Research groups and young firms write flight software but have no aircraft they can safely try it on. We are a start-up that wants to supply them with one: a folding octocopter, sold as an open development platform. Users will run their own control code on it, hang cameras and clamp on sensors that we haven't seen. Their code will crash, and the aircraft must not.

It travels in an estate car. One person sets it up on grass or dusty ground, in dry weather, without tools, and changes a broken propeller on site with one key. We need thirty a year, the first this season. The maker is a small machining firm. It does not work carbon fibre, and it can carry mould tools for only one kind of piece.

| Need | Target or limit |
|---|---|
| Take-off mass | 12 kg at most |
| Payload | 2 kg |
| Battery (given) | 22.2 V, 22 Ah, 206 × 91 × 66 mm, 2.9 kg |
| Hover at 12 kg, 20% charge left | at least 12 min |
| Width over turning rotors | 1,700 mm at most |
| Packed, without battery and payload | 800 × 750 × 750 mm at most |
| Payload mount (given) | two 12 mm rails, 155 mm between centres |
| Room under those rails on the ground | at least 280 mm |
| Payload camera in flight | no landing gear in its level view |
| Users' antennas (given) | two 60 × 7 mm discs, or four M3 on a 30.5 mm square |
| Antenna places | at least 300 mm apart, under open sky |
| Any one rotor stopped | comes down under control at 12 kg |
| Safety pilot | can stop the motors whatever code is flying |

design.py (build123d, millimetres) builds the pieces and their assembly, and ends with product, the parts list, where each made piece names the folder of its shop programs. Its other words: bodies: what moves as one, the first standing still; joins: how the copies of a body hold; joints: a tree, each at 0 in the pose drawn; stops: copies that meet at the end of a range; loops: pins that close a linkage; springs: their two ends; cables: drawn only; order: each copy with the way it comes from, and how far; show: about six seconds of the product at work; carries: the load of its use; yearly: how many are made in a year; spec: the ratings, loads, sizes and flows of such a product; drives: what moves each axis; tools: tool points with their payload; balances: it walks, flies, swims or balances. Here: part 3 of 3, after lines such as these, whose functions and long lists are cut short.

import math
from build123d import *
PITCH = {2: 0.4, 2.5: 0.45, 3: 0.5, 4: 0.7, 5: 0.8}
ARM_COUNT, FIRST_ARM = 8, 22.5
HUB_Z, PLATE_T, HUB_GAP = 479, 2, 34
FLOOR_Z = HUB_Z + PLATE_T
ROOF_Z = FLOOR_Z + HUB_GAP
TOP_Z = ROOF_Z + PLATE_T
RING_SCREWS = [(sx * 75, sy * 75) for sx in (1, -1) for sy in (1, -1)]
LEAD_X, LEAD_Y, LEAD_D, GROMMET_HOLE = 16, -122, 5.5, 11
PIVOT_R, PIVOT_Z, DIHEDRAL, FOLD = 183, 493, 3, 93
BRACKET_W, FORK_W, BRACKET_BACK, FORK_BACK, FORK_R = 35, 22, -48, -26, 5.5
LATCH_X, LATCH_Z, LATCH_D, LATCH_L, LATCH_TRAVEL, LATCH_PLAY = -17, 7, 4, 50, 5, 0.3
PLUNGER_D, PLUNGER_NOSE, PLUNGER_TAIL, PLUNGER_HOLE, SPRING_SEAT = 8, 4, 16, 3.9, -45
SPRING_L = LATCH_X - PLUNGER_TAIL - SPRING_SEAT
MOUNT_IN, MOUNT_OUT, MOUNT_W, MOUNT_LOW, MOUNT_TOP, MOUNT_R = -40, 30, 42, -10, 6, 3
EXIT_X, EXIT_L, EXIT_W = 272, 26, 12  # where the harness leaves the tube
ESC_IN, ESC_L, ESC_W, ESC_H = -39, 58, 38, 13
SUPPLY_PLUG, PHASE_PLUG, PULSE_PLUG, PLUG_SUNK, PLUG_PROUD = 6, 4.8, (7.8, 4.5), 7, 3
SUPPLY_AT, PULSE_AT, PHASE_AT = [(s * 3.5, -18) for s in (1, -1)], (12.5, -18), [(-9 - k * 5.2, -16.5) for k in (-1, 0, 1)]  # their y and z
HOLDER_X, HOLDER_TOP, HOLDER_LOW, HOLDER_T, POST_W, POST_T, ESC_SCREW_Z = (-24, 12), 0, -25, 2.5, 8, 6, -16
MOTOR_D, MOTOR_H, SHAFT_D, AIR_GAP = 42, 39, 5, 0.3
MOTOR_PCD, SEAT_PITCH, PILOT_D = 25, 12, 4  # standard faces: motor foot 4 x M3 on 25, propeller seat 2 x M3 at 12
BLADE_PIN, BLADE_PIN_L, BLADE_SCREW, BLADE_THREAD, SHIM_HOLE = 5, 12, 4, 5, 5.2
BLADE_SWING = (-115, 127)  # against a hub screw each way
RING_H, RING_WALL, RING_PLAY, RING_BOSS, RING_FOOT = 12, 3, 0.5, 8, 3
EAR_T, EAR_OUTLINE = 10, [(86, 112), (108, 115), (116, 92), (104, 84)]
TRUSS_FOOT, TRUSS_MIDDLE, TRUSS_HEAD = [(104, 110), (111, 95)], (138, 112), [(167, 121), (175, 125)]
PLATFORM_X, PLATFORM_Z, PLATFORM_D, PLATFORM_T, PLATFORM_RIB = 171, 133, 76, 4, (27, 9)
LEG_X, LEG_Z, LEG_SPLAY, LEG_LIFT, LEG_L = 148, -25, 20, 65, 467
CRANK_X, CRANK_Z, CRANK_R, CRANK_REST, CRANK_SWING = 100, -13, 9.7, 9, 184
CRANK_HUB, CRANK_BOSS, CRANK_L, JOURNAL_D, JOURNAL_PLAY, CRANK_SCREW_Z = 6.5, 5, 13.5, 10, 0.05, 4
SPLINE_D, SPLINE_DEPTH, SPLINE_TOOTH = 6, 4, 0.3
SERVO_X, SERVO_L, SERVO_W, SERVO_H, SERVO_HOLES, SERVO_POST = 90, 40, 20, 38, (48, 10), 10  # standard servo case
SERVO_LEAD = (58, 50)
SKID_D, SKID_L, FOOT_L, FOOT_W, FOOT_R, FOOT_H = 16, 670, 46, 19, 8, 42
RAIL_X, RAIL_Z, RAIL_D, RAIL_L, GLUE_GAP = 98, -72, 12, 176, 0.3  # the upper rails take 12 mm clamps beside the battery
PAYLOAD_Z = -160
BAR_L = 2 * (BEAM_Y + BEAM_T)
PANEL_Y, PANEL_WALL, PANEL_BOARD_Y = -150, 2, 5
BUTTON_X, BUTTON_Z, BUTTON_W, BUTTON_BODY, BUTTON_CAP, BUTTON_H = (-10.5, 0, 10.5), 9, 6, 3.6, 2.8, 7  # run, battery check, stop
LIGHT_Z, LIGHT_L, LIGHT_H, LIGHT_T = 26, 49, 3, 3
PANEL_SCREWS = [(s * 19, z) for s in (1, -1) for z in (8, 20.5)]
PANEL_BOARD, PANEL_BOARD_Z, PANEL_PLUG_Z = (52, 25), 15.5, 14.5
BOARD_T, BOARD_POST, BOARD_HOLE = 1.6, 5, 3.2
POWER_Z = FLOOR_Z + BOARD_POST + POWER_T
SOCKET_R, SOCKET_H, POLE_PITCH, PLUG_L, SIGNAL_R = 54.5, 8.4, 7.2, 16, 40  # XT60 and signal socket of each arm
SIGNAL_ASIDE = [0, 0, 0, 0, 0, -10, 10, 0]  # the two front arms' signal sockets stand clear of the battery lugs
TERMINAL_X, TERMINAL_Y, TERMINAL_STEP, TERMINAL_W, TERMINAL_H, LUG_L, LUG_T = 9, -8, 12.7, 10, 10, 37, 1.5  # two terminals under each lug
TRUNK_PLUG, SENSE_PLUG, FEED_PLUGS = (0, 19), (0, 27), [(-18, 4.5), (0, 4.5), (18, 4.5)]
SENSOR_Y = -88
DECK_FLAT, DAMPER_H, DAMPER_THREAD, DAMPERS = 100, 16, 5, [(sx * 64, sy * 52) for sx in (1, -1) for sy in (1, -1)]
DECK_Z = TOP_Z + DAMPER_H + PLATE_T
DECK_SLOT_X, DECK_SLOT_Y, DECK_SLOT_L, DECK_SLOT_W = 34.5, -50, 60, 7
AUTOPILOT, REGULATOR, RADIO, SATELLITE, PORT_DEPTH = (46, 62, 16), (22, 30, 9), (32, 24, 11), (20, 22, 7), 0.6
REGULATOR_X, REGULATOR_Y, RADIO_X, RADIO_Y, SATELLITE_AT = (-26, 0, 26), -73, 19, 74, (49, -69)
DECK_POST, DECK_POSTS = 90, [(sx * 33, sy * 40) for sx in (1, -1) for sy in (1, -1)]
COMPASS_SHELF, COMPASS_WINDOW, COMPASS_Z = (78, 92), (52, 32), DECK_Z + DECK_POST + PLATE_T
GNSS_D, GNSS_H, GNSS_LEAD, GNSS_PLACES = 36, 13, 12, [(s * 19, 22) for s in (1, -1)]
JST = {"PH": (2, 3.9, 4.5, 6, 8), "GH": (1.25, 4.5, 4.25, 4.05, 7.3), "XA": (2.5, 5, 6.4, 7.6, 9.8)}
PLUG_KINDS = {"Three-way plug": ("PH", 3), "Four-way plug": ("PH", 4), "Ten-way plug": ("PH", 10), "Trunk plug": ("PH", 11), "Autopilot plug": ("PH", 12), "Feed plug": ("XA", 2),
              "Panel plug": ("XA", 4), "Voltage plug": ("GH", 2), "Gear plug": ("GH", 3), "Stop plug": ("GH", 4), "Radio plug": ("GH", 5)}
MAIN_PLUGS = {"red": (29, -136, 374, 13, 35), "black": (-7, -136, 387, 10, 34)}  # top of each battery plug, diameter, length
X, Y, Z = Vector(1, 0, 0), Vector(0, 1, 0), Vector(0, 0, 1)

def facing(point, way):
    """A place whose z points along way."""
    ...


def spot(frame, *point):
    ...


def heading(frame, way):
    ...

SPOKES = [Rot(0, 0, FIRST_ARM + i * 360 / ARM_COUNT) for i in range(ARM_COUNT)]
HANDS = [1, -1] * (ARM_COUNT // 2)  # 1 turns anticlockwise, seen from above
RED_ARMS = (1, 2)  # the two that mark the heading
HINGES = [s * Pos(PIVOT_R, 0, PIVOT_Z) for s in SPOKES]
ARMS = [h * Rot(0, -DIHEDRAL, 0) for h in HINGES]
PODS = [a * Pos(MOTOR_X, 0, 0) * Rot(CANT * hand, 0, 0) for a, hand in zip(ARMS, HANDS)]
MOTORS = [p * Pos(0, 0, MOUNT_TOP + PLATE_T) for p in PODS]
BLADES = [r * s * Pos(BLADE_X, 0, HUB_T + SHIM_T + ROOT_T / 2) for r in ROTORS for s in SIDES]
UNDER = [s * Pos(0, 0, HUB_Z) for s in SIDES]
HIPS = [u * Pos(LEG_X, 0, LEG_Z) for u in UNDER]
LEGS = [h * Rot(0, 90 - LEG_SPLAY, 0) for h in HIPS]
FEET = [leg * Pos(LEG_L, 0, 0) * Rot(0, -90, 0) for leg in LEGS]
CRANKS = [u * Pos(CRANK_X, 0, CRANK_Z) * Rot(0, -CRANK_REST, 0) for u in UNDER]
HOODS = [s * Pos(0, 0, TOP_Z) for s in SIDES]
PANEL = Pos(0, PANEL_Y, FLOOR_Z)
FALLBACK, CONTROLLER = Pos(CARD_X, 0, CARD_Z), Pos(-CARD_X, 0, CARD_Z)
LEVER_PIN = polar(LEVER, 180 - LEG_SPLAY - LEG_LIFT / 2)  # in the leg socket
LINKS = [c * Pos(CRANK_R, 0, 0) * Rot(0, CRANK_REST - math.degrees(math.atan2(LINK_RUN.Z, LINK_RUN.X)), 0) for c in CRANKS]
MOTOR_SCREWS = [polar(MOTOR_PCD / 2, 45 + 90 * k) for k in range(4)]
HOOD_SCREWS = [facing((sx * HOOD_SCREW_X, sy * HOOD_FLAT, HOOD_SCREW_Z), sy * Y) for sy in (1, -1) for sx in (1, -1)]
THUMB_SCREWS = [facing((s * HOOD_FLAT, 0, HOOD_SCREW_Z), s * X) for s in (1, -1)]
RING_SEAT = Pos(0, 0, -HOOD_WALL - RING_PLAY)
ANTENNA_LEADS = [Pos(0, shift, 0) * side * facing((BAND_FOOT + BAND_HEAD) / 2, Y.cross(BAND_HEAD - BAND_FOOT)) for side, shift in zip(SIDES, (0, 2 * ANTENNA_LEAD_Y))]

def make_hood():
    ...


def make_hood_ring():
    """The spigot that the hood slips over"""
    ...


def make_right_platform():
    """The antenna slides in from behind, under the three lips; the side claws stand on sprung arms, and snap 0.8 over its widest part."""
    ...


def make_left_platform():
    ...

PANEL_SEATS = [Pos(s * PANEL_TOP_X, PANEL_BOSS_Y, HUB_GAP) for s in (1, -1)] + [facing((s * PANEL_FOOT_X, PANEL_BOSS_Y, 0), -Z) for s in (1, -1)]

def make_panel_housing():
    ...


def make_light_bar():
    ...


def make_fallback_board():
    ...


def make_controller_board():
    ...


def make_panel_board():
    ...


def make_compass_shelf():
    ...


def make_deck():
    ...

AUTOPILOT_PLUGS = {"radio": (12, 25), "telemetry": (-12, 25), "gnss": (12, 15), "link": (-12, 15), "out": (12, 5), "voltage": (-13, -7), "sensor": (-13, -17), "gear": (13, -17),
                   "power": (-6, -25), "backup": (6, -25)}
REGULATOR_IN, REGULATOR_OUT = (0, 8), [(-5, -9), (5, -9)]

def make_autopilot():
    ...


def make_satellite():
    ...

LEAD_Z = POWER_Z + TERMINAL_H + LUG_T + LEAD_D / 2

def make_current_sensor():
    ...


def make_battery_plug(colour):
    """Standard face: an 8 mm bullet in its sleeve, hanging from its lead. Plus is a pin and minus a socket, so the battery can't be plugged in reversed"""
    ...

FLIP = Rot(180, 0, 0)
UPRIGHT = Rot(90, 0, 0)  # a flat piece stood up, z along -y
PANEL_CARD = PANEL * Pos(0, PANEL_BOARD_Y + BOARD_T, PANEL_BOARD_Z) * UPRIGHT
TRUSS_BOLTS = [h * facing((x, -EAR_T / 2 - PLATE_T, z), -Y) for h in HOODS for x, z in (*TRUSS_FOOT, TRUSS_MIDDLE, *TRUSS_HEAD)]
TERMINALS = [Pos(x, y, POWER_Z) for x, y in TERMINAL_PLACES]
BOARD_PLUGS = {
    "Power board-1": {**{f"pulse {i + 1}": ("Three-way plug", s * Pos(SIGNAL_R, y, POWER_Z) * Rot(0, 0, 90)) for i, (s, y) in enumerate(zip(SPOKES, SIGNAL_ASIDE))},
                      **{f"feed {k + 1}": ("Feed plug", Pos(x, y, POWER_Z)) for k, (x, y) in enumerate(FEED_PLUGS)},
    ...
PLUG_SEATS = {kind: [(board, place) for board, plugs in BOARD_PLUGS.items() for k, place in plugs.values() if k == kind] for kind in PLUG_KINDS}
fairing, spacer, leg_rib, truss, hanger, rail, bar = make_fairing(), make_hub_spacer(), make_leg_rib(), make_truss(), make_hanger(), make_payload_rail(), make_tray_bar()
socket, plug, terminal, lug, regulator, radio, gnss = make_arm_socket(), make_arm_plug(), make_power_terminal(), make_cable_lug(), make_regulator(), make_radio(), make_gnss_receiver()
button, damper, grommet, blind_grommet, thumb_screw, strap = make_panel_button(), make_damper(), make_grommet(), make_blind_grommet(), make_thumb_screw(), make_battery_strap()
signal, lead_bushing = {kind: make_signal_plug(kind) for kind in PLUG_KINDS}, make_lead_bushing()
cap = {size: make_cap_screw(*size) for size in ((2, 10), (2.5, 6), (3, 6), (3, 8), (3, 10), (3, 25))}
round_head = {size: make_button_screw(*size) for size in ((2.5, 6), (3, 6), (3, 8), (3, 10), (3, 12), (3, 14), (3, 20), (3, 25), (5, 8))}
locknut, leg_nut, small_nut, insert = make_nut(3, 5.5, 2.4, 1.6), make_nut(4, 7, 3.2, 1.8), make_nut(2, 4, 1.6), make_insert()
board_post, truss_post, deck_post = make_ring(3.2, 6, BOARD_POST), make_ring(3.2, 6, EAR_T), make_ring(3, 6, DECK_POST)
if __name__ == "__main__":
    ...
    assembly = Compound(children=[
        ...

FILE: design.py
        *[p * signal["Feed plug"] for _, p in PLUG_SEATS["Feed plug"]],  # Feed plug
        *[p * signal["Panel plug"] for _, p in PLUG_SEATS["Panel plug"]],  # Panel plug
        *[p * signal["Voltage plug"] for _, p in PLUG_SEATS["Voltage plug"]],  # Voltage plug
        *[p * signal["Gear plug"] for _, p in PLUG_SEATS["Gear plug"]],  # Gear plug
        *[p * signal["Stop plug"] for _, p in PLUG_SEATS["Stop plug"]],  # Stop plug
        *[p * signal["Radio plug"] for _, p in PLUG_SEATS["Radio plug"]],  # Radio plug
        Pos(LEAD_X, SENSOR_Y, FLOOR_Z) * make_current_sensor(),  # Current sensor-1
        *[u * Pos(*SERVO_LEAD, 0) * grommet for u in UNDER],  # Grommet
        *[Pos(s * LEAD_X, LEAD_Y, HUB_Z) * lead_bushing for s in (1, -1)],  # Lead bushing
        Pos(*MAIN_PLUGS["red"][:3]) * make_battery_plug("red"),  # Red battery plug-1
        Pos(*MAIN_PLUGS["black"][:3]) * make_battery_plug("black"),  # Black battery plug-1
        PANEL * make_panel_housing(),  # Panel housing-1
        *[PANEL * s * insert for s in PANEL_SEATS],  # Insert
        *[PANEL * s * Pos(0, 0, PLATE_T) * round_head[3, 6] for s in PANEL_SEATS],  # Housing screw
        PANEL * Pos(0, PANEL_WALL, LIGHT_Z) * UPRIGHT * make_light_bar(),  # Light bar-1
        PANEL_CARD * make_panel_board(),  # Panel board-1
        *[PANEL_CARD * Pos(x, BUTTON_Z - PANEL_BOARD_Z, BOARD_T) * button for x in BUTTON_X[:2]],  # Panel button
        PANEL_CARD * Pos(BUTTON_X[2], BUTTON_Z - PANEL_BOARD_Z, BOARD_T) * button,  # Stop button-1
        *[PANEL * facing((x, 0, z), -Y) * cap[2, 10] for x, z in PANEL_SCREWS],  # Panel screw
        *[PANEL * facing((x, PANEL_BOARD_Y + BOARD_T, z), Y) * small_nut for x, z in PANEL_SCREWS],  # Panel nut
        Pos(0, 0, DECK_Z - PLATE_T) * make_deck(),  # Deck-1
        *[Pos(x, y, DECK_Z) * deck_post for x, y in DECK_POSTS],  # Deck post
        *[p * round_head[3, 8] for x, y in DECK_POSTS for p in (Pos(x, y, DECK_Z - PLATE_T) * FLIP, Pos(x, y, COMPASS_Z))],  # Deck screw
        FALLBACK * Pos(0, 0, -BOARD_T) * make_fallback_board(),  # Fallback board-1
        CONTROLLER * Pos(0, 0, -BOARD_T) * make_controller_board(),  # Controller board-1
        *[Pos(x, y, TOP_Z) * damper for x, y in DAMPERS],  # Damper
        *[p * round_head[3, 6] for x, y in DAMPERS for p in (Pos(x, y, ROOF_Z) * FLIP, Pos(x, y, DECK_Z))],  # Damper screw
        Pos(0, 0, COMPASS_Z - PLATE_T) * make_compass_shelf(),  # Compass shelf-1
        Pos(0, 0, DECK_Z) * make_autopilot(),  # Autopilot-1
        *[Pos(x, REGULATOR_Y, DECK_Z) * regulator for x in REGULATOR_X],  # Regulator
        Pos(RADIO_X, RADIO_Y, DECK_Z) * radio,  # Radio receiver-1
        Pos(-RADIO_X, RADIO_Y, DECK_Z) * radio,  # Telemetry radio-1
        Pos(*SATELLITE_AT, DECK_Z) * make_satellite(),  # Satellite receiver-1
        *[Pos(x, y, COMPASS_Z) * gnss for x, y in GNSS_PLACES],  # GNSS receiver
        HOODS[0] * make_hood_ring(),  # Hood ring-1
        *[Pos(x, y, TOP_Z + RING_FOOT) * round_head[3, 12] for x, y in RING_SCREWS],  # Ring screw
        *[HOODS[0] * s * RING_SEAT * insert for s in HOOD_SCREWS + THUMB_SCREWS],  # Insert
        HOODS[0] * make_hood(),  # Hood-1
        *[HOODS[0] * lead * blind_grommet for lead in ANTENNA_LEADS],  # Blind grommet
        *[HOODS[0] * s * round_head[3, 6] for s in HOOD_SCREWS],  # Hood screw

        *[HOODS[0] * s * thumb_screw for s in THUMB_SCREWS],  # Thumb screw
        *[h * Pos(0, y, 0) * UPRIGHT * truss for h in HOODS for y in (-EAR_T / 2, EAR_T / 2 + PLATE_T)],  # Truss
        *[h * facing((TRUSS_MIDDLE[0], -EAR_T / 2, TRUSS_MIDDLE[1]), Y) * truss_post for h in HOODS],  # Truss spacer
        HOODS[0] * Pos(PLATFORM_X, 0, PLATFORM_Z) * make_right_platform(),  # Right platform-1
        HOODS[1] * Pos(PLATFORM_X, 0, PLATFORM_Z) * make_left_platform(),  # Left platform-1
        *[b * round_head[3, 20] for b in TRUSS_BOLTS],  # Truss screw
        *[b * Pos(0, 0, -EAR_T - 2 * PLATE_T) * FLIP * locknut for b in TRUSS_BOLTS],  # Truss nut
    ])


# ---- The product
def copies(name, index=0, each=1, first=0):
    """The names of the copies of a piece that belong to one arm, leg or set."""
    return [f"{name}-{first + index * each + k + 1}" for k in range(each)]


def one(name, index=0):
    return copies(name, index)[0]


def put(names, way, travel):
    return {"put": [names] if isinstance(names, str) else names, "from": way, "travel": travel}


def made(material, finish, **more):
    return {"material": material, "finish": finish, **more}


def female(d, start, end):
    return {"male": False, "d": d, "pitch": PITCH[d], "from": start, "to": end}


def male(d, start, end):
    return {"male": True, "d": d, "pitch": PITCH[d], "from": [0, 0, start], "to": [0, 0, end]}


def mount_name(i):
    black = [k for k in range(ARM_COUNT) if k not in RED_ARMS]
    return one("Red motor mount", RED_ARMS.index(i)) if i in RED_ARMS else one("Motor mount", black.index(i))


def tube_name(i):
    return one("Arm tube" if HANDS[i] > 0 else "Arm tube CW", i // 2)


def plugs_on(board):
    return [one(kind, k) for kind, seats in PLUG_SEATS.items() for k, (owner, _) in enumerate(seats) if owner == board]


def blade_name(k):
    return one("Blade CCW" if HANDS[k // 2] > 0 else "Blade CW", k // 4 * 2 + k % 2)


ALLOY, LAMINATE, CARBON, BLACK, RED = "aluminium 6061-T6", "phenolic laminate", "#1e1e20 plastic", "#141416 anodised aluminium", "#c8203c anodised aluminium"
TUBE_LOOK, NYLON_LOOK = "#2a292c anodised aluminium", "#19191b plastic"
MADE = {
    **{n: made(LAMINATE, CARBON) for n in ("Top plate", "Bottom plate", "Fairing", "Truss", "Deck", "Compass shelf")},
    **{n: made(ALLOY, BLACK) for n in ("Hub spacer", "Leg rib", "Hinge bracket", "Root sleeve", "Motor mount", "Motor plate", "Propeller cover", "Leg bracket", "Leg socket", "Crank", "Link", "Tee")},
    **{n: made(ALLOY, TUBE_LOOK) for n in ("Arm tube", "Arm tube CW", "Leg tube", "Skid", "Payload rail", "Tray bar")},
    **{n: made("PA12", NYLON_LOOK) for n in ("Controller holder", "Right platform", "Left platform", "Front beam", "Rear beam", "Panel housing", "Hood ring")},
    **{n: made("PA6-GF30", "#2b2829 plastic") for n in ("Blade CCW", "Blade CW")},
    **{n: made("FR4", "green") for n in ("Power board", "Fallback board", "Controller board", "Panel board")},
    "Propeller hub": made("aluminium 7075-T6", BLACK),
    "Latch plunger": made("acetal (POM)", "black plastic"),
    "Latch spring": made("stainless steel 304", "stainless steel"),
    "Latch knob": made(ALLOY, RED),
    "Hanger": made("aluminium 5052-H32", "#8c8482 anodised aluminium"),
    "Hood": made("PA12", "#e01e37 paint"),
    "Light bar": made("acrylic", "#b4b4b4 plastic"),
}
STANDARD = {
    "ISO7380 M3x6": ["Hood screw", "Housing screw", "Damper screw"], "ISO7380 M3x8": ["Bottom screw", "Top screw", "Deck screw"],
    "ISO7380 M3x10": ["Controller screw", "Hanger screw"], "ISO7380 M3x12": ["Ring screw"], "ISO7380 M3x14": ["Holder screw", "Board screw", "Beam screw"],
    "ISO7380 M3x20": ["Truss screw"], "ISO7380 M2.5x6": ["Plate screw"], "ISO7380 M3x25": ["Tee screw"], "ISO7380 M5x8": ["Terminal screw"],
    "ISO4762 M2x10": ["Panel screw"], "ISO4762 M3x6": ["Motor screw"], "ISO4762 M3x8": ["Servo screw"], "ISO4762 M3x10": ["Pinch screw", "Collar screw", "Hub screw", "Crank screw"],
    "ISO4762 M3x25": ["Leg screw"], "ISO4032 M2": ["Panel nut"], "INSERT M3x4": ["Insert"],
    "ISO10511 M3": ["Pivot nut", "Holder nut", "Tee nut", "Hanger nut", "Beam nut", "Board nut", "Truss nut"], "ISO10511 M4": ["Leg nut"],
    "ISO2338 4x50": ["Latch bar"], "ISO2338 3x28": ["Cross pin", "Mount pin"], "ISO2338 4x28": ["Tee pin"], "NYLON M4": ["Pivot washer"],
}
MOTOR = "sealed brushless outrunner motor 3518, 400 rpm/V, 22.2 V 500 W, 30 A peak, with two 685-2RS bearings"
SERVO = "metal-gear servo 5 V 2 A, 2.9 N m, 270 degrees, 25T spline"
DOWEL = "hardened and ground dowel ISO 8734, 5 m6 x 20"


def bought(name, finish, material, grams, threads=None):
    return {"bought": name, "finish": finish, "material": material, "grams": grams, **({"threads": threads} if threads else {})}


BOUGHT = {
    "Motor base": bought(MOTOR, BLACK, "aluminium", 24, [female(3, [x, y, 0], [x, y, 5.5]) for x, y in MOTOR_SCREWS]),
    "Motor stator": bought(MOTOR, "copper", "copper", 90),
    "Motor bell": bought(MOTOR, "#101012 paint", "steel", 46, [female(3, [s * SEAT_PITCH / 2, 0, MOTOR_H], [s * SEAT_PITCH / 2, 0, MOTOR_H - 6.5]) for s in (1, -1)]),
    "Motor magnets": bought(MOTOR, "nickel", "steel", 26),
    "Motor bearing outer ring": bought(MOTOR, "steel", "steel", 1.3),
    "Motor bearing inner ring": bought(MOTOR, "steel", "steel", 0.7),
    "Motor clip": bought(MOTOR, "steel", "steel", 0.2),
    "Speed controller": bought("potted brushless speed controller 22.2 V 60 A, finned case", "aluminium", "aluminium", 62,
                               [female(3, [x - ESC_IN, ESC_W / 2, ESC_SCREW_Z - MOUNT_LOW], [x - ESC_IN, ESC_W / 2 - 6, ESC_SCREW_Z - MOUNT_LOW]) for x in HOLDER_X]),
    "Servo case": bought(SERVO, "black plastic", "aluminium", 58),
    "Servo output": bought(SERVO, "steel", "steel", 3, [female(3, [0, 0, CRANK_L - SPLINE_DEPTH], [0, 0, CRANK_L - SPLINE_DEPTH + 6])]),
    "Pivot bolt": bought("shoulder screw 4 x 35, M3, class 12.9, zinc-nickel plated", "zinc steel", "steel", 4.5, [male(3, -BRACKET_W, -BRACKET_W - 6)]),
    "Leg bolt": bought("shoulder screw 5 x 35, M4, class 12.9, zinc-nickel plated", "zinc steel", "steel", 7.8, [male(4, -BRACKET_W, -BRACKET_W - 7)]),
    "Leg washer": bought("nylon washer 5.3 x 10 x 0.8", "white plastic", "nylon", 0.05),
    "Blade screw": bought("low-head shoulder screw 5 x 12, M4, class 12.9, ground, with a locking patch", "blackened steel", "steel", 3.1, [male(BLADE_SCREW, -BLADE_PIN_L, -BLADE_PIN_L - BLADE_THREAD)]),
    "Crank pin": bought(DOWEL, "steel", "steel", 3.1),
    "Lever pin": bought(DOWEL, "steel", "steel", 3.1),
    "Crank bush": bought("PTFE-lined bronze plain bush 10 x 12 x 6", "bronze", "bronze", 1.7),
    "Blade bush": bought("sintered bronze plain bush 5 x 8 x 6", "bronze", "bronze", 1.2),
    "Blade washer": bought("PTFE washer 5.2 x 12 x 0.5", "white plastic", "PTFE", 0.1),
    "Blade spring": bought("light three-wave preload spring 5.3 x 10, 1.5 high when free, 50 N/mm", "stainless steel", "stainless steel", 0.07),
    "Thumb screw": bought("thumb screw DIN 464 M3 x 6", "blackened steel", "steel", 4, [male(3, 0, -6)]),
    "Tube grommet": bought("oval rubber grommet 26 x 12", "black rubber", "rubber", 0.4),
    "Grommet": bought("rubber grommet 8 x 11", "black rubber", "rubber", 0.4),
    "Lead bushing": bought("nylon strain-relief bushing for a 5.5 mm lead and an 11 mm hole", "black plastic", "nylon", 0.6),
    "Blind grommet": bought("blind rubber grommet for a 9 mm hole", "black rubber", "rubber", 0.3),
    "Skid buffer": bought("rubber end buffer 30 x 40 for 16 mm skid tube", "black rubber", "rubber", 20),
    "Battery strap": bought("hook-and-loop battery strap 15 x 400, rubber-faced", "black fabric", "fabric", 5),
    "Damper": bought("silicone gel vibration mount 10 x 16, M3 both ends, 3 N/mm along it and 0.8 N/mm across", "blue rubber", "silicone", 2.5,
                     [female(3, [0, 0, z], [0, 0, abs(z - DAMPER_THREAD)]) for z in (0, DAMPER_H)]),
    "Board spacer": bought("nylon spacer 3.2 x 6 x 5", "white plastic", "nylon", 0.1),
    "Truss spacer": bought("aluminium spacer 3.2 x 6 x 10", BLACK, "aluminium", 0.5),
    "Deck post": bought("threaded aluminium standoff M3 x 90", "aluminium", "aluminium", 5.2, [female(3, [0, 0, 0], [0, 0, DECK_POST])]),
    "Arm socket": bought("XT60PW-F board socket 60 A", "yellow plastic", "nylon", 4),
    "Arm plug": bought("XT60 plug 60 A", "yellow plastic", "nylon", 3.5),
    "Controller plug": bought("4 mm gold bullet plug in a sleeve, 60 A continuous", "black plastic", "brass", 1.3),
    "Pulse plug": bought("keyed signal plug, 3 poles", "black plastic", "nylon", 0.3),
    "Motor plug": bought("3.5 mm gold bullet plug in an orange sleeve, 45 A continuous", "#ff8c50 plastic", "brass", 0.8),
    "Power terminal": bought("high-current board terminal M5, 16 pins, 160 A continuous", "tin", "brass", 7, [female(5, [0, 0, TERMINAL_H], [0, 0, TERMINAL_H - 8.5])]),
    "Cable lug": bought("two-hole cable lug 10 mm2, M5 at 12.7, its barrel in heat-shrink sleeve", "tin", "copper", 5.5),
    "Three-way plug": bought("JST PH connector, 3 poles", "white plastic", "nylon", 0.3),
    "Four-way plug": bought("JST PH connector, 4 poles", "white plastic", "nylon", 0.4),
    "Ten-way plug": bought("JST PH connector, 10 poles", "white plastic", "nylon", 0.9),
    "Trunk plug": bought("JST PH connector, 11 poles", "white plastic", "nylon", 1),
    "Autopilot plug": bought("JST PH connector, 12 poles", "white plastic", "nylon", 1.1),
    "Feed plug": bought("JST XA latching connector, 2 poles, 3 A", "red plastic", "nylon", 0.6),
    "Panel plug": bought("JST XA latching connector, 4 poles, 3 A each", "white plastic", "nylon", 1),
    "Voltage plug": bought("JST GH latching connector, 2 poles", "white plastic", "nylon", 0.15),
    "Gear plug": bought("JST GH latching connector, 3 poles", "white plastic", "nylon", 0.2),
    "Stop plug": bought("JST GH latching connector, 4 poles", "white plastic", "nylon", 0.25),
    "Radio plug": bought("JST GH latching connector, 5 poles", "white plastic", "nylon", 0.3),
    "Red battery plug": bought("8 mm anti-spark bullet battery plug, plus, 250 A peak", "#d42a48 plastic", "nylon", 10),
    "Black battery plug": bought("8 mm bullet battery plug, female, minus, 250 A peak", "black plastic", "nylon", 8),
    "Current sensor": bought("Hall current sensor 300 A", "black plastic", "ABS", 14),
    "Panel button": bought("tactile push switch 6 x 6, 7 high with its square cap", "#3a3a3c plastic", "nylon", 0.3),
    "Stop button": bought("tactile push switch 6 x 6, normally closed, 7 high with its square cap", "#3a3a3c plastic", "nylon", 0.3),
    "Autopilot": bought("autopilot with gyroscopes, accelerometers and barometer, two supply inputs, spare logic pins and current-limited ports, 5 V 2.5 W", "#303236 plastic", "ABS", 38),
    "Regulator": bought("step-down regulator 22.2 V to 5 V 5 A, with soldered leads", "blue plastic", "ABS", 12),
    "Radio receiver": bought("radio control receiver 2.4 GHz with a switched output, 5 V 0.5 W", "black plastic", "ABS", 12),
    "Satellite receiver": bought("satellite radio receiver 2.4 GHz, 0.1 W", "black plastic", "ABS", 3),
    "Telemetry radio": bought("telemetry radio 868 MHz, 5 V 0.5 W", "grey plastic", "ABS", 14),
    "GNSS receiver": bought("GNSS receiver with compass, patch antenna and a socket for an outside antenna, 5 V 0.3 W", "black plastic", "ABS", 20),
}
pieces = {name: {"folder": name.lower().replace(" ", "_"), **entry} for name, entry in MADE.items()}
pieces["Red motor mount"] = {**pieces["Motor mount"], "finish": RED}
pieces.update({name: {"bought": size} for size, names in STANDARD.items() for name in names})
pieces.update(BOUGHT)
for name in ("Hood screw", "Top screw", "Housing screw", "Panel screw", "Hub screw"):
    pieces[name]["finish"] = "stainless steel"

bodies, joins, joints, stops, loops, springs, drives, cables, order = {"frame": ["Bottom plate-1"]}, [], [], [], [], [], [], [], []
RISE, SINK = [0, 0, 1], [0, 0, -1]


def socket_steps(name, frame, k, held):
    """A tube goes into its socket, is pinned and pinched."""
    joins.extend([[name, held, "clamp"], [one("Cross pin", k), name, "press"]])
    return [put(name, heading(frame, -X), 60), put(one("Cross pin", k), heading(frame, Z), 40), put(copies("Pinch screw", k, 2), heading(frame, Y), 25)]


def pivot_steps(kind, frame, k):
    return [put(one(f"{kind} bolt", k), heading(frame, Y), 44), put(one(f"{kind} nut", k), heading(frame, -Y), 9)]


def washer_steps(kind, frame, k):
    """A dab of grease holds each washer until the bolt is in"""
    return [put(name, heading(frame, s * Y), 15) for name, s in zip(copies(f"{kind} washer", k, 2), (1, -1))]


# Arms, latches, rotors and blades. A made-up harness goes into the arm from the root, its single plugs first; its XT60 goes through the bracket as the arm is hung
hinge_steps, arm_steps, propeller_steps = [], [], []
for i, (hinge, arm, pod) in enumerate(zip(HINGES, ARMS, PODS)):
    n, out, across, up, side = i + 1, heading(hinge, X), heading(hinge, Y), heading(pod, Z), heading(pod, Y)
    outer_rings, inner_rings, knobs = copies("Motor bearing outer ring", i, 2), copies("Motor bearing inner ring", i, 2), copies("Latch knob", i, 2)
    motor_fixed, motor_moving = [one("Motor base", i), one("Motor stator", i), *outer_rings], [one("Motor bell", i), one("Motor magnets", i), one("Motor clip", i), *inner_rings]
    bodies[f"arm {n}"] = [mount_name(i), tube_name(i), *motor_fixed] + [c for name, each in (
        ("Root sleeve", 1), ("Cross pin", 1), ("Pinch screw", 2), ("Pivot washer", 2), ("Tube grommet", 1), ("Collar screw", 2), ("Mount pin", 1), ("Motor plate", 1), ("Plate screw", 4),
        ("Motor screw", 4), ("Controller holder", 1), ("Holder screw", 2), ("Holder nut", 2), ("Speed controller", 1), ("Controller screw", 2),
        ("Controller plug", 2), ("Pulse plug", 1), ("Motor plug", 3)) for c in copies(name, i, each)]
    bodies[f"latch {n}"] = [one("Latch bar", i), one("Latch plunger", i), *knobs]
    bodies[f"rotor {n}"] = [*motor_moving, one("Propeller hub", i), one("Propeller cover", i), *copies("Hub screw", i, 2), *copies("Blade screw", i, 2), *copies("Blade washer", i, 4),
                            *copies("Blade spring", i, 2)]
    joins += [[k, one("Latch bar", i), "press"] for k in (*knobs, one("Latch plunger", i))]
    joins += [[mount_name(i), tube_name(i), "clamp"], [one("Mount pin", i), mount_name(i), "press"], [one("Tube grommet", i), tube_name(i), "snap"]]
    inner_plugs, outer_plugs = [*copies("Controller plug", i, 2), one("Pulse plug", i)], copies("Motor plug", i, 3)
    joins += [[name, one("Speed controller", i), "press"] for name in inner_plugs + outer_plugs]  # held by their sprung contacts
    joints += [
        {"name": f"latch {n}", "type": "slide", "on": "frame", "moves": f"latch {n}", "at": spot(hinge, LATCH_X, 0, LATCH_Z), "axis": -out, "range": [0, LATCH_TRAVEL]},
        {"name": f"fold {n}", "type": "hinge", "on": "frame", "moves": f"arm {n}", "at": hinge.position, "axis": across, "range": [0, FOLD],
         "after": {f"latch {n}": LATCH_TRAVEL, f"blade {2 * i + 1}": 80, f"blade {2 * i + 2}": -80}, "holds_by": [one("Latch bar", i), one("Root sleeve", i)]},
        {"name": f"rotor {n}", "type": "hinge", "on": f"arm {n}", "moves": f"rotor {n}", "at": MOTORS[i].position, "axis": up * HANDS[i]},
    ]
    stops += [{"joint": f"fold {n}", "at": at, "between": [one("Root sleeve", i), one("Hinge bracket", i)]} for at in (0, FOLD)]
    stops += [{"joint": f"latch {n}", "at": at, "between": [one("Latch bar", i), one("Hinge bracket", i)]} for at in (0, LATCH_TRAVEL)]
    springs.append({"copy": one("Latch spring", i), "from": ["frame", spot(hinge, SPRING_SEAT, 0, LATCH_Z)], "to": [f"latch {n}", spot(hinge, SPRING_SEAT + SPRING_L, 0, LATCH_Z)]})
    drives.append({"joint": f"rotor {n}", "by": [one("Motor stator", i), one("Motor bell", i)], "rated": 0.55, "peak": 0.7, "speed": 43200})  # about 27 N at 7200 rpm and 500 W
    for k in (2 * i, 2 * i + 1):
        bodies[f"blade {k + 1}"] = [blade_name(k), one("Blade bush", k)]
        joins.append([one("Blade bush", k), blade_name(k), "press"])
        propeller_steps.append({"group": f"blade {k + 1}", "steps": [{"put": [blade_name(k)]}, put(one("Blade bush", k), up, 10)]})
        joints.append({"name": f"blade {k + 1}", "type": "hinge", "on": f"rotor {n}", "moves": f"blade {k + 1}", "at": BLADES[k].position, "axis": up,
                       "range": sorted(angle * HANDS[i] for angle in BLADE_SWING), "holds_by": [copies("Blade washer", k, 2)[1], blade_name(k)]})
    hinge_steps += [
        {"group": f"hinge {n}", "steps": [{"put": [one("Hinge bracket", i)]}, put(one("Latch spring", i), out, 60), put(one("Latch plunger", i), out, 50), put(one("Latch bar", i), across, 50),
                                          put(knobs[0], across, 12), put(knobs[1], -across, 12)]},
        put(f"@hinge {n}", RISE, 50), put(copies("Bottom screw", i, 4), SINK, 12)]
    arm_steps += [
        {"group": f"motor {n}", "steps": [{"put": motor_fixed + motor_moving}, put(one("Motor plate", i), -up, 10), put(copies("Motor screw", i, 4), -up, 10)]},
        {"group": f"arm {n}", "steps": [
            {"put": [tube_name(i)]}, put(one("Tube grommet", i), heading(arm, -Z), 10), *socket_steps(one("Root sleeve", i), arm, i, tube_name(i)),
            put(mount_name(i), heading(arm, X), 40), put(one("Mount pin", i), up, 40), put(copies("Collar screw", i, 2), up, 25),
            put(one("Controller holder", i), side, 10), put(copies("Holder screw", i, 2), side, 18), put(copies("Holder nut", i, 2), -side, 8),
            put(one("Speed controller", i), -up, 20), put(copies("Controller screw", i, 2), side, 14),
            put(f"@motor {n}", up, 20), put(copies("Plate screw", i, 4), up, 10), put(outer_plugs, heading(pod, X), 10), put(inner_plugs, heading(pod, -X), 10), *washer_steps("Pivot", hinge, i)]},
        put(f"@arm {n}", out, 40), *pivot_steps("Pivot", hinge, i)]
    shims = copies("Blade washer", i, 4)
    propeller_steps += [
        {"group": f"propeller {n}", "steps": [
            {"put": [one("Propeller hub", i)]}, put(shims[::2], up, 10), put(f"@blade {2 * i + 1}", up, 20), put(f"@blade {2 * i + 2}", up, 20), put(shims[1::2], up, 10),
            put(copies("Blade spring", i, 2), up, 10), put(one("Propeller cover", i), up, 10), put(copies("Blade screw", i, 2), up, 20)]},
        put(f"@propeller {n}", up, 10), put(copies("Hub screw", i, 2), up, 22)]

# Legs: the crank stands past centre, so the craft's weight holds the link against the bracket's bridge; each servo's end point is trimmed to that stop by itself
leg_steps = []
for j, (under, hip, leg, foot) in enumerate(zip(UNDER, HIPS, LEGS, FEET)):
    n, k, across = j + 1, ARM_COUNT + j, heading(under, Y)
    buffers, cranks, bushes = copies("Skid buffer", j, 2), copies("Crank", j, 2), copies("Crank bush", j, 2)
    bodies[f"leg {n}"] = [one("Leg socket", j), one("Lever pin", j), one("Leg tube", j), one("Tee", j), one("Skid", j), *buffers, *copies("Tee screw", j, 2), *copies("Tee nut", j, 2),
                          one("Tee pin", j), one("Cross pin", k), *copies("Pinch screw", k, 2), *copies("Leg washer", j, 2)]
    bodies[f"crank {n}"] = cranks + [one(name, j) for name in ("Servo output", "Crank screw", "Crank pin")]
    bodies[f"link {n}"] = [one("Link", j)]
    joins += [[one("Lever pin", j), one("Leg socket", j), "press"], [one("Tee", j), one("Leg tube", j), "glue"],
              [one("Tee pin", j), one("Tee", j), "press"], *[[b, one("Leg bracket", j), "press"] for b in bushes], *[[one("Crank pin", j), c, "press"] for c in cranks],
              *[[b, one("Skid", j), "press"] for b in buffers]]
    joints += [
        {"name": f"retract {n}", "type": "hinge", "on": "frame", "moves": f"crank {n}", "at": CRANKS[j].position, "axis": across, "range": [0, CRANK_SWING], "lifted": True},
        {"name": f"link {n}", "type": "hinge", "on": f"crank {n}", "moves": f"link {n}", "at": LINKS[j].position, "axis": across},
        {"name": f"leg {n}", "type": "hinge", "on": "frame", "moves": f"leg {n}", "at": leg.position, "axis": -across},
    ]
    loops.append({"between": [f"link {n}", f"leg {n}"], "at": spot(leg, LEVER_PIN[0], 0, LEVER_PIN[1]), "axis": across})
    stops.append({"joint": f"retract {n}", "at": 0, "between": [one("Link", j), one("Leg bracket", j)]})
    drives.append({"joint": f"retract {n}", "by": [one("Servo case", j), one("Servo output", j)], "rated": 1, "peak": 2.9, "speed": 300})
    leg_steps += [
        {"group": f"leg {n}", "steps": [
            {"put": [one("Leg tube", j)]}, *socket_steps(one("Leg socket", j), leg, k, one("Leg tube", j)), put(one("Tee", j), heading(leg, X), 40),
            put(one("Tee pin", j), heading(foot, X), 35), put(one("Skid", j), across, SKID_L),
            put(copies("Tee screw", j, 2), heading(foot, X), 30), put(copies("Tee nut", j, 2), heading(foot, -X), 20), put(buffers[0], across, 40), put(buffers[1], -across, 40),
            put(one("Link", j), heading(under, -X), 30), put(one("Lever pin", j), across, 25), *washer_steps("Leg", hip, j)]},
        {"group": f"retract {n}", "steps": [
            {"put": [one("Leg bracket", j)]}, put(bushes[0], across, 20), put(bushes[1], -across, 10), {"put": [cranks[0]], "path": [across * -5.9, Z * -35]},
            put(one("Crank screw", j), -across, 36), {"put": [cranks[1]], "path": [across * 5.9, Z * -35]}, put(f"@leg {n}", SINK, 40), *pivot_steps("Leg", hip, j), put(one("Crank pin", j), -across, 30),
            # the servo comes after the pressing; a key reaches the crank screw through the other crank
            put([one("Servo case", j), one("Servo output", j)], across, 20), put(copies("Servo screw", j, 4), across, 12)]},
        put(f"@retract {n}", SINK, 20), put(copies("Leg rib", j, 2), RISE, 45), put(copies("Leg screw", j, 4), SINK, 28)]

# Hub, tray, boards and hood
FITTED = {
    "Power board-1": [*copies("Arm socket", 0, ARM_COUNT), *copies("Power terminal", 0, 4), *plugs_on("Power board-1")],
    "Fallback board-1": plugs_on("Fallback board-1"),
    "Controller board-1": plugs_on("Controller board-1"),
    "Panel board-1": [*copies("Panel button", 0, 2), "Stop button-1"],
}
PANEL_BACK = plugs_on("Panel board-1")
TAPED, PUCKS = ["Autopilot-1", *copies("Regulator", 0, 3), "Radio receiver-1", "Telemetry radio-1", "Satellite receiver-1"], copies("GNSS receiver", 0, 2)
joins += [[part, board, "solder"] for board, parts in FITTED.items() for part in parts] + [[p, "Panel board-1", "solder"] for p in PANEL_BACK]
joins += [[p, "Deck-1", "glue"] for p in TAPED] + [[p, "Compass shelf-1", "glue"] for p in PUCKS] + [["Current sensor-1", "Bottom plate-1", "glue"]]  # on foam tape, which peels off
joins += [["Light bar-1", "Panel housing-1", "glue"]] + [[g, "Bottom plate-1", "snap"] for g in copies("Grommet", 0, 2)] + [[g, "Hood-1", "snap"] for g in copies("Blind grommet", 0, 2)]
joins += [[b, "Bottom plate-1", "press"] for b in copies("Lead bushing", 0, 2)]
joins += [[one("Arm plug", i), one("Arm socket", i), "press"] for i in range(ARM_COUNT)]  # held by their sprung contacts
joins += [[c, "Panel housing-1", "press"] for c in copies("Insert", 0, 4)] + [[c, "Hood ring-1", "press"] for c in copies("Insert", 0, 6, 4)]  # knurled, and melted in
joins += [[one("Payload rail", j), h, "glue"] for j in (0, 1) for h in copies("Hanger", j, 2)] + [[b, beam, "glue"] for b in copies("Tray bar", 0, 2) for beam in ("Front beam-1", "Rear beam-1")]
joins += [["Battery strap-1", "Front beam-1", "tie"], ["Battery strap-2", "Rear beam-1", "tie"]]
FRONT, BACK = [0, -1, 0], [0, 1, 0]
order += [
    {"put": ["Bottom plate-1"]}, put(copies("Grommet", 0, 2), RISE, 10),
    {"group": "power board", "steps": [{"put": ["Power board-1"]}, put(FITTED["Power board-1"], RISE, 15)]},
    put(copies("Board spacer", 0, 4), RISE, 10), put("@power board", RISE, 30), put(copies("Board screw", 0, 4), RISE, 20), put(copies("Board nut", 0, 4), SINK, 10),
    put(copies("Cable lug", 0, 2), RISE, 10), put(copies("Terminal screw", 0, 4), RISE, 12), put("Current sensor-1", RISE, 35), put(copies("Lead bushing", 0, 2), RISE, 10),
    put(copies("Hub spacer", 0, 4), RISE, 45), put(copies("Bottom screw", 0, 4, 4 * ARM_COUNT), SINK, 12),
    *hinge_steps, *leg_steps,
    put(copies("Hanger", 0, 4), SINK, 20), put(copies("Hanger screw", 0, 8), SINK, 14), put(copies("Hanger nut", 0, 8), RISE, 10), put(copies("Payload rail", 0, 2), FRONT, RAIL_L + 10),
    put("Front beam-1", FRONT, 30), put("Rear beam-1", BACK, 30), put(copies("Beam screw", 0, 2), FRONT, 18), put(copies("Beam screw", 1, 2), BACK, 18),
    put(copies("Beam nut", 0, 2), BACK, 8), put(copies("Beam nut", 1, 2), FRONT, 8), put(copies("Tray bar", 0, 2), FRONT, BAR_L + 10),
    {"put": copies("Battery strap", 0, 2), "in_place": "threaded"},
    *arm_steps, *[put(one("Arm plug", i), heading(s, X), 10) for i, s in enumerate(SPOKES)],
    {"group": "panel board", "steps": [{"put": ["Panel board-1"]}, put(FITTED["Panel board-1"], FRONT, 10), put(PANEL_BACK, BACK, 10)]},
    {"group": "rim panel", "steps": [{"put": ["Panel housing-1"]}, put(copies("Insert", 0, 2), RISE, 8), put(copies("Insert", 1, 2), SINK, 8), put("Light bar-1", FRONT, 8),
                                     put("@panel board", BACK, 20), put(copies("Panel screw", 0, 4), FRONT, 14), put(copies("Panel nut", 0, 4), BACK, 8)]},
    put("@rim panel", RISE, 45), put(copies("Housing screw", 1, 2), SINK, 10), put(copies("Fairing", 0, 7), RISE, 45),
    {"group": "top plate", "steps": [{"put": ["Top plate-1"]}, put(copies("Damper", 0, 4), RISE, 20), put(copies("Damper screw", 0, 8)[::2], SINK, 10)]},
    put("@top plate", RISE, 20), put(copies("Top screw", 0, 4 * ARM_COUNT + 8) + copies("Housing screw", 0, 2), RISE, 12),
    {"group": "hood ring", "steps": [{"put": ["Hood ring-1"]}, *[put(one("Insert", 4 + k), heading(s, Z), 8) for k, s in enumerate(HOOD_SCREWS + THUMB_SCREWS)]]},
    put("@hood ring", RISE, 25), put(copies("Ring screw", 0, 4), RISE, 16),
    *[{"group": board[:-2].lower(), "steps": [{"put": [board]}, put(FITTED[board], RISE, 12)]} for board in ("Fallback board-1", "Controller board-1")],
    {"group": "deck", "steps": [
        {"put": ["Deck-1"]}, put(copies("Board spacer", 0, 8, 4), RISE, 10), put("@fallback board", RISE, 15), put("@controller board", RISE, 15),
        put(copies("Board screw", 0, 8, 4), RISE, 20), put(copies("Board nut", 0, 8, 4), SINK, 10), put(TAPED, RISE, 20),
        put(copies("Deck post", 0, 4), RISE, 25), put(copies("Deck screw", 0, 8)[::2], SINK, 12), put("Compass shelf-1", RISE, 10), put(copies("Deck screw", 0, 8)[1::2], RISE, 12), put(PUCKS, RISE, 15)]},
    put("@deck", RISE, 30), put(copies("Damper screw", 0, 8)[1::2], RISE, 10),
    {"group": "hood", "steps": [{"put": ["Hood-1"]}, *[put(one("Blind grommet", k), heading(lead, Z), 8) for k, lead in enumerate(ANTENNA_LEADS)], *[step for j, h in enumerate(HOODS) for step in (
        put(one("Truss", 2 * j), heading(h, -Y), 10), put(one("Truss spacer", j), heading(h, Y), 15), put(("Right platform-1", "Left platform-1")[j], RISE, 25), put(one("Truss", 2 * j + 1), heading(h, Y), 10),
        put(copies("Truss screw", j, 5), heading(h, -Y), 24), put(copies("Truss nut", j, 5), heading(h, Y), 10))]]},
    put("@hood", RISE, 130), put(copies("Hood screw", 0, 2), BACK, 10), put(copies("Hood screw", 1, 2), FRONT, 10), put("Thumb screw-1", X, 10), put("Thumb screw-2", -X, 10),
    *propeller_steps, put(["Red battery plug-1", "Black battery plug-1"], SINK, 40),  # soldered to their leads once these are through the bottom plate
]


def cable(d, finish, corners, bend=None):
    """A cable along straight runs between corners (body, point), each corner rounded as far as its runs allow."""
    points = [Vector(p) for _, p in corners]
    ways = [(b - a).normalized() for a, b in zip(points, points[1:])]
    runs = [(b - a).length for a, b in zip(points, points[1:])]
    turns = [0, *[math.tan(math.radians(a.get_angle(b)) / 2) for a, b in zip(ways, ways[1:])], 0]
    through = [[corners[0][0], points[0], ways[0]]]
    for k in range(1, len(points) - 1):
        cut = turns[k] * min(bend or 5 * d, runs[k - 1] / (turns[k - 1] + turns[k] + 1e-6), runs[k] / (turns[k] + turns[k + 1] + 1e-6))
        for point, way in ((points[k] - ways[k - 1] * cut, ways[k - 1]), (points[k] + ways[k] * cut, ways[k])):
            if (point - through[-1][1]).length > 1 and (point - points[-1]).length > 1:
                through.append([corners[k][0], point, way])
    cables.append({"d": d, "finish": finish, "through": through + [[corners[-1][0], points[-1], ways[-1]]]})


def on(body, frame, *points):
    return [(body, spot(frame, *p)) for p in points]


def fixed(*points):
    return [("frame", Vector(p)) for p in points]


def tops_of(board):
    """Where the leads leave a board's plugs."""
    return {name: spot(place, 0, 0, JST[PLUG_KINDS[kind][0]][-1]) for name, (kind, place) in BOARD_PLUGS[board].items()}


def twin(corners):
    points = [p for _, p in corners]
    ways = [(b - a).normalized() for a, b in zip(points, points[1:])]
    offsets = [ways[0].cross(Y).normalized() * (CORE_D + 0.1) / 2]
    for a, b in zip(ways, ways[1:] + ways[-1:]):
        offsets.append(offsets[-1] - a * offsets[-1].dot(a + b) / a.dot(a + b))
    for s, colour in ((1, "red"), (-1, "black")):
        cable(CORE_D, f"{colour} plastic", fixed(*[p + offset * s for p, offset in zip(points, offsets)]), 6 * CORE_D)


def arch(start, end, height, *between):
    """A lead between two upright plugs."""
    twin(fixed(start, (start.X, start.Y, height), *between, (end.X, end.Y, between[-1][2] if between else height), end))


# Rails and leads; at 0.0239 N m/A a motor takes 23 A at its rated and 29 A at its peak torque:
#   22.2 V, 72 A in hover, 184 A rated, 235 A peak: a six-cell battery in the tray (not fitted) -> two 250 A plugs, which isolate all -> 10 mm2 silicone leads, 300 A Hall sensor
#     -> two 160 A terminals to each pole of the power board
#   22.2 V, 29 A peak each: 35 A fuse, 60 A XT60 -> two 14 AWG silicone wires, 60 A bullets -> 60 A speed controller -> 45 A bullets, three orange leads -> motor; no brake or encoder
#   5 V, 5 A each, behind a 2 A fuse and a red two-way plug on the power board: regulator 1 -> open controller and fallback board; regulator 2 -> autopilot, and from its ports radios,
#     GNSS and fallback board; regulator 3 -> the autopilot's second input, and panel board. Diodes join the fallback board's two feeds, so the loss of one regulator or its fuse stops no pulse
#   pulses: autopilot and open controller -> fallback board -> eleven-way trunk -> power board -> one signal lead to each speed controller
#   battery watch: the power board's divider -> the autopilot's voltage port; the Hall sensor -> its sensor port. The panel's middle button only shows the charge on the light bar
#   alarm: the fallback board's watchdog -> the trunk's tenth core -> the buzzer under the power board
#   airborne: the autopilot holds one core of its twelve-way lead high from lift-off to touch-down, and on a bench stand to trim the retracts
#   stop from afar: the pilot's cut switch -> the receiver's switched output -> a transistor that shuts both multiplexers, whichever controller flies and with no program of the craft's between.
#     Without pulses the motors stop
#   stop at the craft: 5 V -> the panel's right button, normally closed -> the stop lead -> a latch on the fallback board that shuts them too; it wakes up shut, and only the left button opens it.
#     A lead that is out, broken or shorted acts as the button does. Airborne, the latch ignores the loop, and the autopilot reports it open
#   retracts: panel board -> two servos, 2 A each, with their pulses on the autopilot's word alone. Their 5 V pass two transistors that the stop lead turns on only while the latch is open
#     and the craft is airborne; on the ground the servos are dead, and the links stand locked past centre
POWER, RIM, FALL, OPEN = (tops_of(board) for board in BOARD_PLUGS)
WIRE_D, PHASE_D, SIGNAL_D, CORE_D = 3.4, 2.5, 1.8, 1.2
SUPPLY_X, PHASE_X = ESC_IN - PLUG_PROUD, ESC_IN + ESC_L + PLUG_PROUD
for i, (hinge, arm, pod) in enumerate(zip(HINGES, ARMS, PODS)):
    body, plug_x, plug_z = f"arm {i + 1}", SOCKET_R + PLUG_L - PIVOT_R, POWER_Z + SOCKET_H / 2 - PIVOT_Z
    for s, (y, z) in zip((1, -1), SUPPLY_AT):
        cable(WIRE_D, "black rubber", on("frame", hinge, (plug_x, s * POLE_PITCH / 2, plug_z), (plug_x + 10, s * POLE_PITCH / 2, plug_z), (-82, s * 4, 12), (-60, s * 4, -4.5), (-36, s * 4, -4.5))
              + on(body, arm, (14, s * 4, -4.5), (40, s * 4, -4.5), (EXIT_X - 40, s * 2, 2), (EXIT_X - 22, s * 2, 2), (EXIT_X + 18, s * 2, -24), (EXIT_X + 46, s * 2, -24))
              + on(body, pod, (SUPPLY_X - 12, y, z), (SUPPLY_X, y, z)), 25)
    cable(SIGNAL_D, "black rubber", fixed(POWER[f"pulse {i + 1}"]) + on("frame", hinge, (SIGNAL_R - PIVOT_R, SIGNAL_ASIDE[i], 12), (-100, 0, 12), (-66, 0, -7), (-36, 0, -7))
          + on(body, arm, (6, 1.5, -6.2), (16, 3, -7), (40, 3, -7), (EXIT_X - 18, 0, -4), (EXIT_X + 16, 0, -27), (EXIT_X + 46, 0, -28.5))
          + on(body, pod, (-52, -20, -14), (-46, -21, 6), (-45, -9, 16.5), (-45, 9, 16.5), (-45, 22, 6), (-49, 25, -12), (-55, *PULSE_AT), (SUPPLY_X, *PULSE_AT)), 14)
    for k, (y, z) in zip((-1, 0, 1), PHASE_AT):
        shift = k * (PHASE_D + 0.3)
        cable(PHASE_D, "#ff8c50 plastic", on(body, pod, (15, shift, MOUNT_TOP + PLATE_T), (22, 14 + shift, -14.5), (38.5 + shift, 14.5 + shift, -14.5), (38.5 + shift, y, z), (PHASE_X, y, z)))
for s, colour, terminal in zip((1, -1), ("red", "black"), TERMINALS):
    x, y, z = MAIN_PLUGS[colour][:3]
    cable(LEAD_D, BOUGHT[f"{colour.title()} battery plug"]["finish"], fixed(spot(terminal, 0, -LUG_L, LEAD_Z - POWER_Z), (s * TERMINAL_X, -52, LEAD_Z), (s * LEAD_X, -74, LEAD_Z), (s * LEAD_X, LEAD_Y, LEAD_Z),
                                            (s * LEAD_X, LEAD_Y, HUB_Z - 14), (x, y, z + 25), (x, y, z)), 3.3 * LEAD_D)

PILOT = {name: Vector(x, y, DECK_Z + AUTOPILOT[2] - PORT_DEPTH) for name, (x, y) in AUTOPILOT_PLUGS.items()}
REGULATOR_Z, RADIO_Z, SATELLITE_Z = (DECK_Z + size[2] - PORT_DEPTH for size in (REGULATOR, RADIO, SATELLITE))
FIVE_VOLTS = [[Vector(x + dx, REGULATOR_Y + dy, REGULATOR_Z) for dx, dy in REGULATOR_OUT] for x in REGULATOR_X]
LOW, BELOW_DECK, BELOW_TOP = FALL["out"].Z + 10, TOP_Z + 7, ROOF_Z - 3
HIGH = LOW + 10
for k, ((x, _), regulator_x) in enumerate(zip(FEED_PLUGS, REGULATOR_X)):
    arch(POWER[f"feed {k + 1}"], Vector(regulator_x, REGULATOR_Y + REGULATOR_IN[1], REGULATOR_Z), BELOW_DECK, (x, DECK_SLOT_Y, BELOW_DECK), (x, DECK_SLOT_Y, LOW))
arch(FALL["out"], POWER["trunk"], LOW, (DECK_SLOT_X, 0, LOW), (DECK_SLOT_X, 0, BELOW_DECK))
arch(PILOT["voltage"], POWER["voltage"], LOW, (-DECK_SLOT_X, PILOT["voltage"].Y, LOW), (-DECK_SLOT_X, PILOT["voltage"].Y, BELOW_DECK + 3))
arch(FIVE_VOLTS[0][0], OPEN["power"], LOW)
arch(FIVE_VOLTS[0][1], FALL["supply"], HIGH + 3, (FALL["supply"].X, DECK_SLOT_Y, HIGH + 3))
arch(FIVE_VOLTS[1][0], PILOT["power"], HIGH)
arch(FIVE_VOLTS[2][0], PILOT["backup"], HIGH - 3)
arch(PILOT["out"], FALL["autopilot"], HIGH)
arch(OPEN["out"], FALL["controller"], HIGH + 6)
arch(OPEN["link"], PILOT["link"], HIGH)

for (x, y), port in zip(GNSS_PLACES, (PILOT["gnss"], OPEN["gnss"])):
    twin(fixed((x, y, COMPASS_Z), (x, y, COMPASS_Z - 25), (port.X, port.Y, HIGH + 12), port))
arch(Vector(RADIO_X, RADIO_Y - 6, RADIO_Z), PILOT["radio"], HIGH)
arch(Vector(-RADIO_X, RADIO_Y - 6, RADIO_Z), PILOT["telemetry"], HIGH)
arch(Vector(RADIO_X + 8, RADIO_Y + 6, RADIO_Z), FALL["override"], HIGH - 3)
arch(Vector(RADIO_X - 8, RADIO_Y + 6, RADIO_Z), Vector(*SATELLITE_AT, SATELLITE_Z), HIGH + 9)


def down_to_hub(start, slot, z=BELOW_TOP):
    """From a plug on the deck through one of its slots and the top plate's hatch."""
    return [start, (start.X, start.Y, HIGH), (*slot, HIGH), (*slot, z)]


def into_panel(name, z):
    end = RIM[name]
    return [(end.X / 2, -104, z), (end.X / 2, -116, end.Z), (end.X, -128, end.Z), end]


twin(fixed(*down_to_hub(FIVE_VOLTS[2][1], (REGULATOR_X[2], DECK_SLOT_Y)), (0, -76, BELOW_TOP), *into_panel("supply", BELOW_TOP)))  # two cores to each pole
twin(fixed(*down_to_hub(PILOT["gear"], (DECK_SLOT_X, -17)), (-3, -64, BELOW_TOP), *into_panel("gear", BELOW_TOP)))
twin(fixed(*down_to_hub(FALL["stop"], (DECK_SLOT_X, -9)), (48, -44, BELOW_TOP), (5, -87, BELOW_TOP), *into_panel("stop", BELOW_TOP)))
twin(fixed(*down_to_hub(PILOT["sensor"], (-DECK_SLOT_X, -17), LEAD_Z + 6), (LEAD_X, -64, LEAD_Z + 6), (LEAD_X, SENSOR_Y + 5, LEAD_Z + 6)))
for under, end, way in zip(UNDER, (RIM["right servo"], RIM["left servo"]), ([(62, -40, BELOW_TOP), (34, -100, BELOW_TOP)], [(-34, -100, BELOW_TOP)])):
    twin(on("frame", under, (SERVO_X - SERVO_L / 2, SERVO_LEAD[1], CRANK_Z), (*SERVO_LEAD, CRANK_Z), (*SERVO_LEAD, BELOW_TOP - HUB_Z))
          + fixed(*way, (math.copysign(34, end.X), -126, end.Z + 6), (end.X, -128, end.Z), end))

ROTOR_JOINTS = [f"rotor {i + 1}" for i in range(ARM_COUNT)]
product = {
    "name": "Octocopter development platform",
    "yearly": 30,
    "pieces": pieces,
    "bodies": bodies,
    "joins": joins,
    "joints": joints,
    "stops": stops,
    "loops": loops,
    "springs": springs,
    "drives": drives,
    "cables": cables,
    "order": order,
    "balances": True,
    "tools": [{"on": "Tray bar-1", "at": [0, 0, HUB_Z + PAYLOAD_Z], "payload_kg": 2}],
    "carries": [{"on": ["Front beam-1", "Rear beam-1"], "newtons": 29}, {"on": ["Front beam-1"], "newtons": 29, "way": FRONT},
                {"on": copies("Tray bar", 0, 2), "newtons": 20}, {"on": copies("Payload rail", 0, 2), "newtons": 20}],
    "show": [
        {"move": {r: 360 for r in ROTOR_JOINTS}, "seconds": 1},
        {"move": {**{r: 1440 for r in ROTOR_JOINTS}, "retract 1": CRANK_SWING, "retract 2": CRANK_SWING}, "seconds": 1.6, "steady": True},
        {"move": {**{r: 2520 for r in ROTOR_JOINTS}, "retract 1": 0, "retract 2": 0}, "seconds": 1.6, "steady": True},
        {"move": {f"blade {k + 1}": 80 * (-1) ** k for k in range(2 * ARM_COUNT)} | {f"latch {i + 1}": LATCH_TRAVEL for i in range(ARM_COUNT)}, "seconds": 0.8},
        {"move": {f"fold {i + 1}": FOLD for i in range(ARM_COUNT)}, "seconds": 1.4},
    ],
    # 12 kg at take-off, less 2 kg of payload and a battery of 2.9 kg, which is an estimate
    "spec": {
        "grams": 7100, "volts": 22.2, "watts": 4000,
        "loads": [{"on": "Motor plate-1", "newtons": 28, "way": RISE}],  # one rotor at full thrust
        "work": [{"drive": f"retract {n}", "by": "motor", "out": f"leg {n}", "travel": LEG_LIFT, "newtons": 900, "rated": 2900} for n in (1, 2)],
    },
}
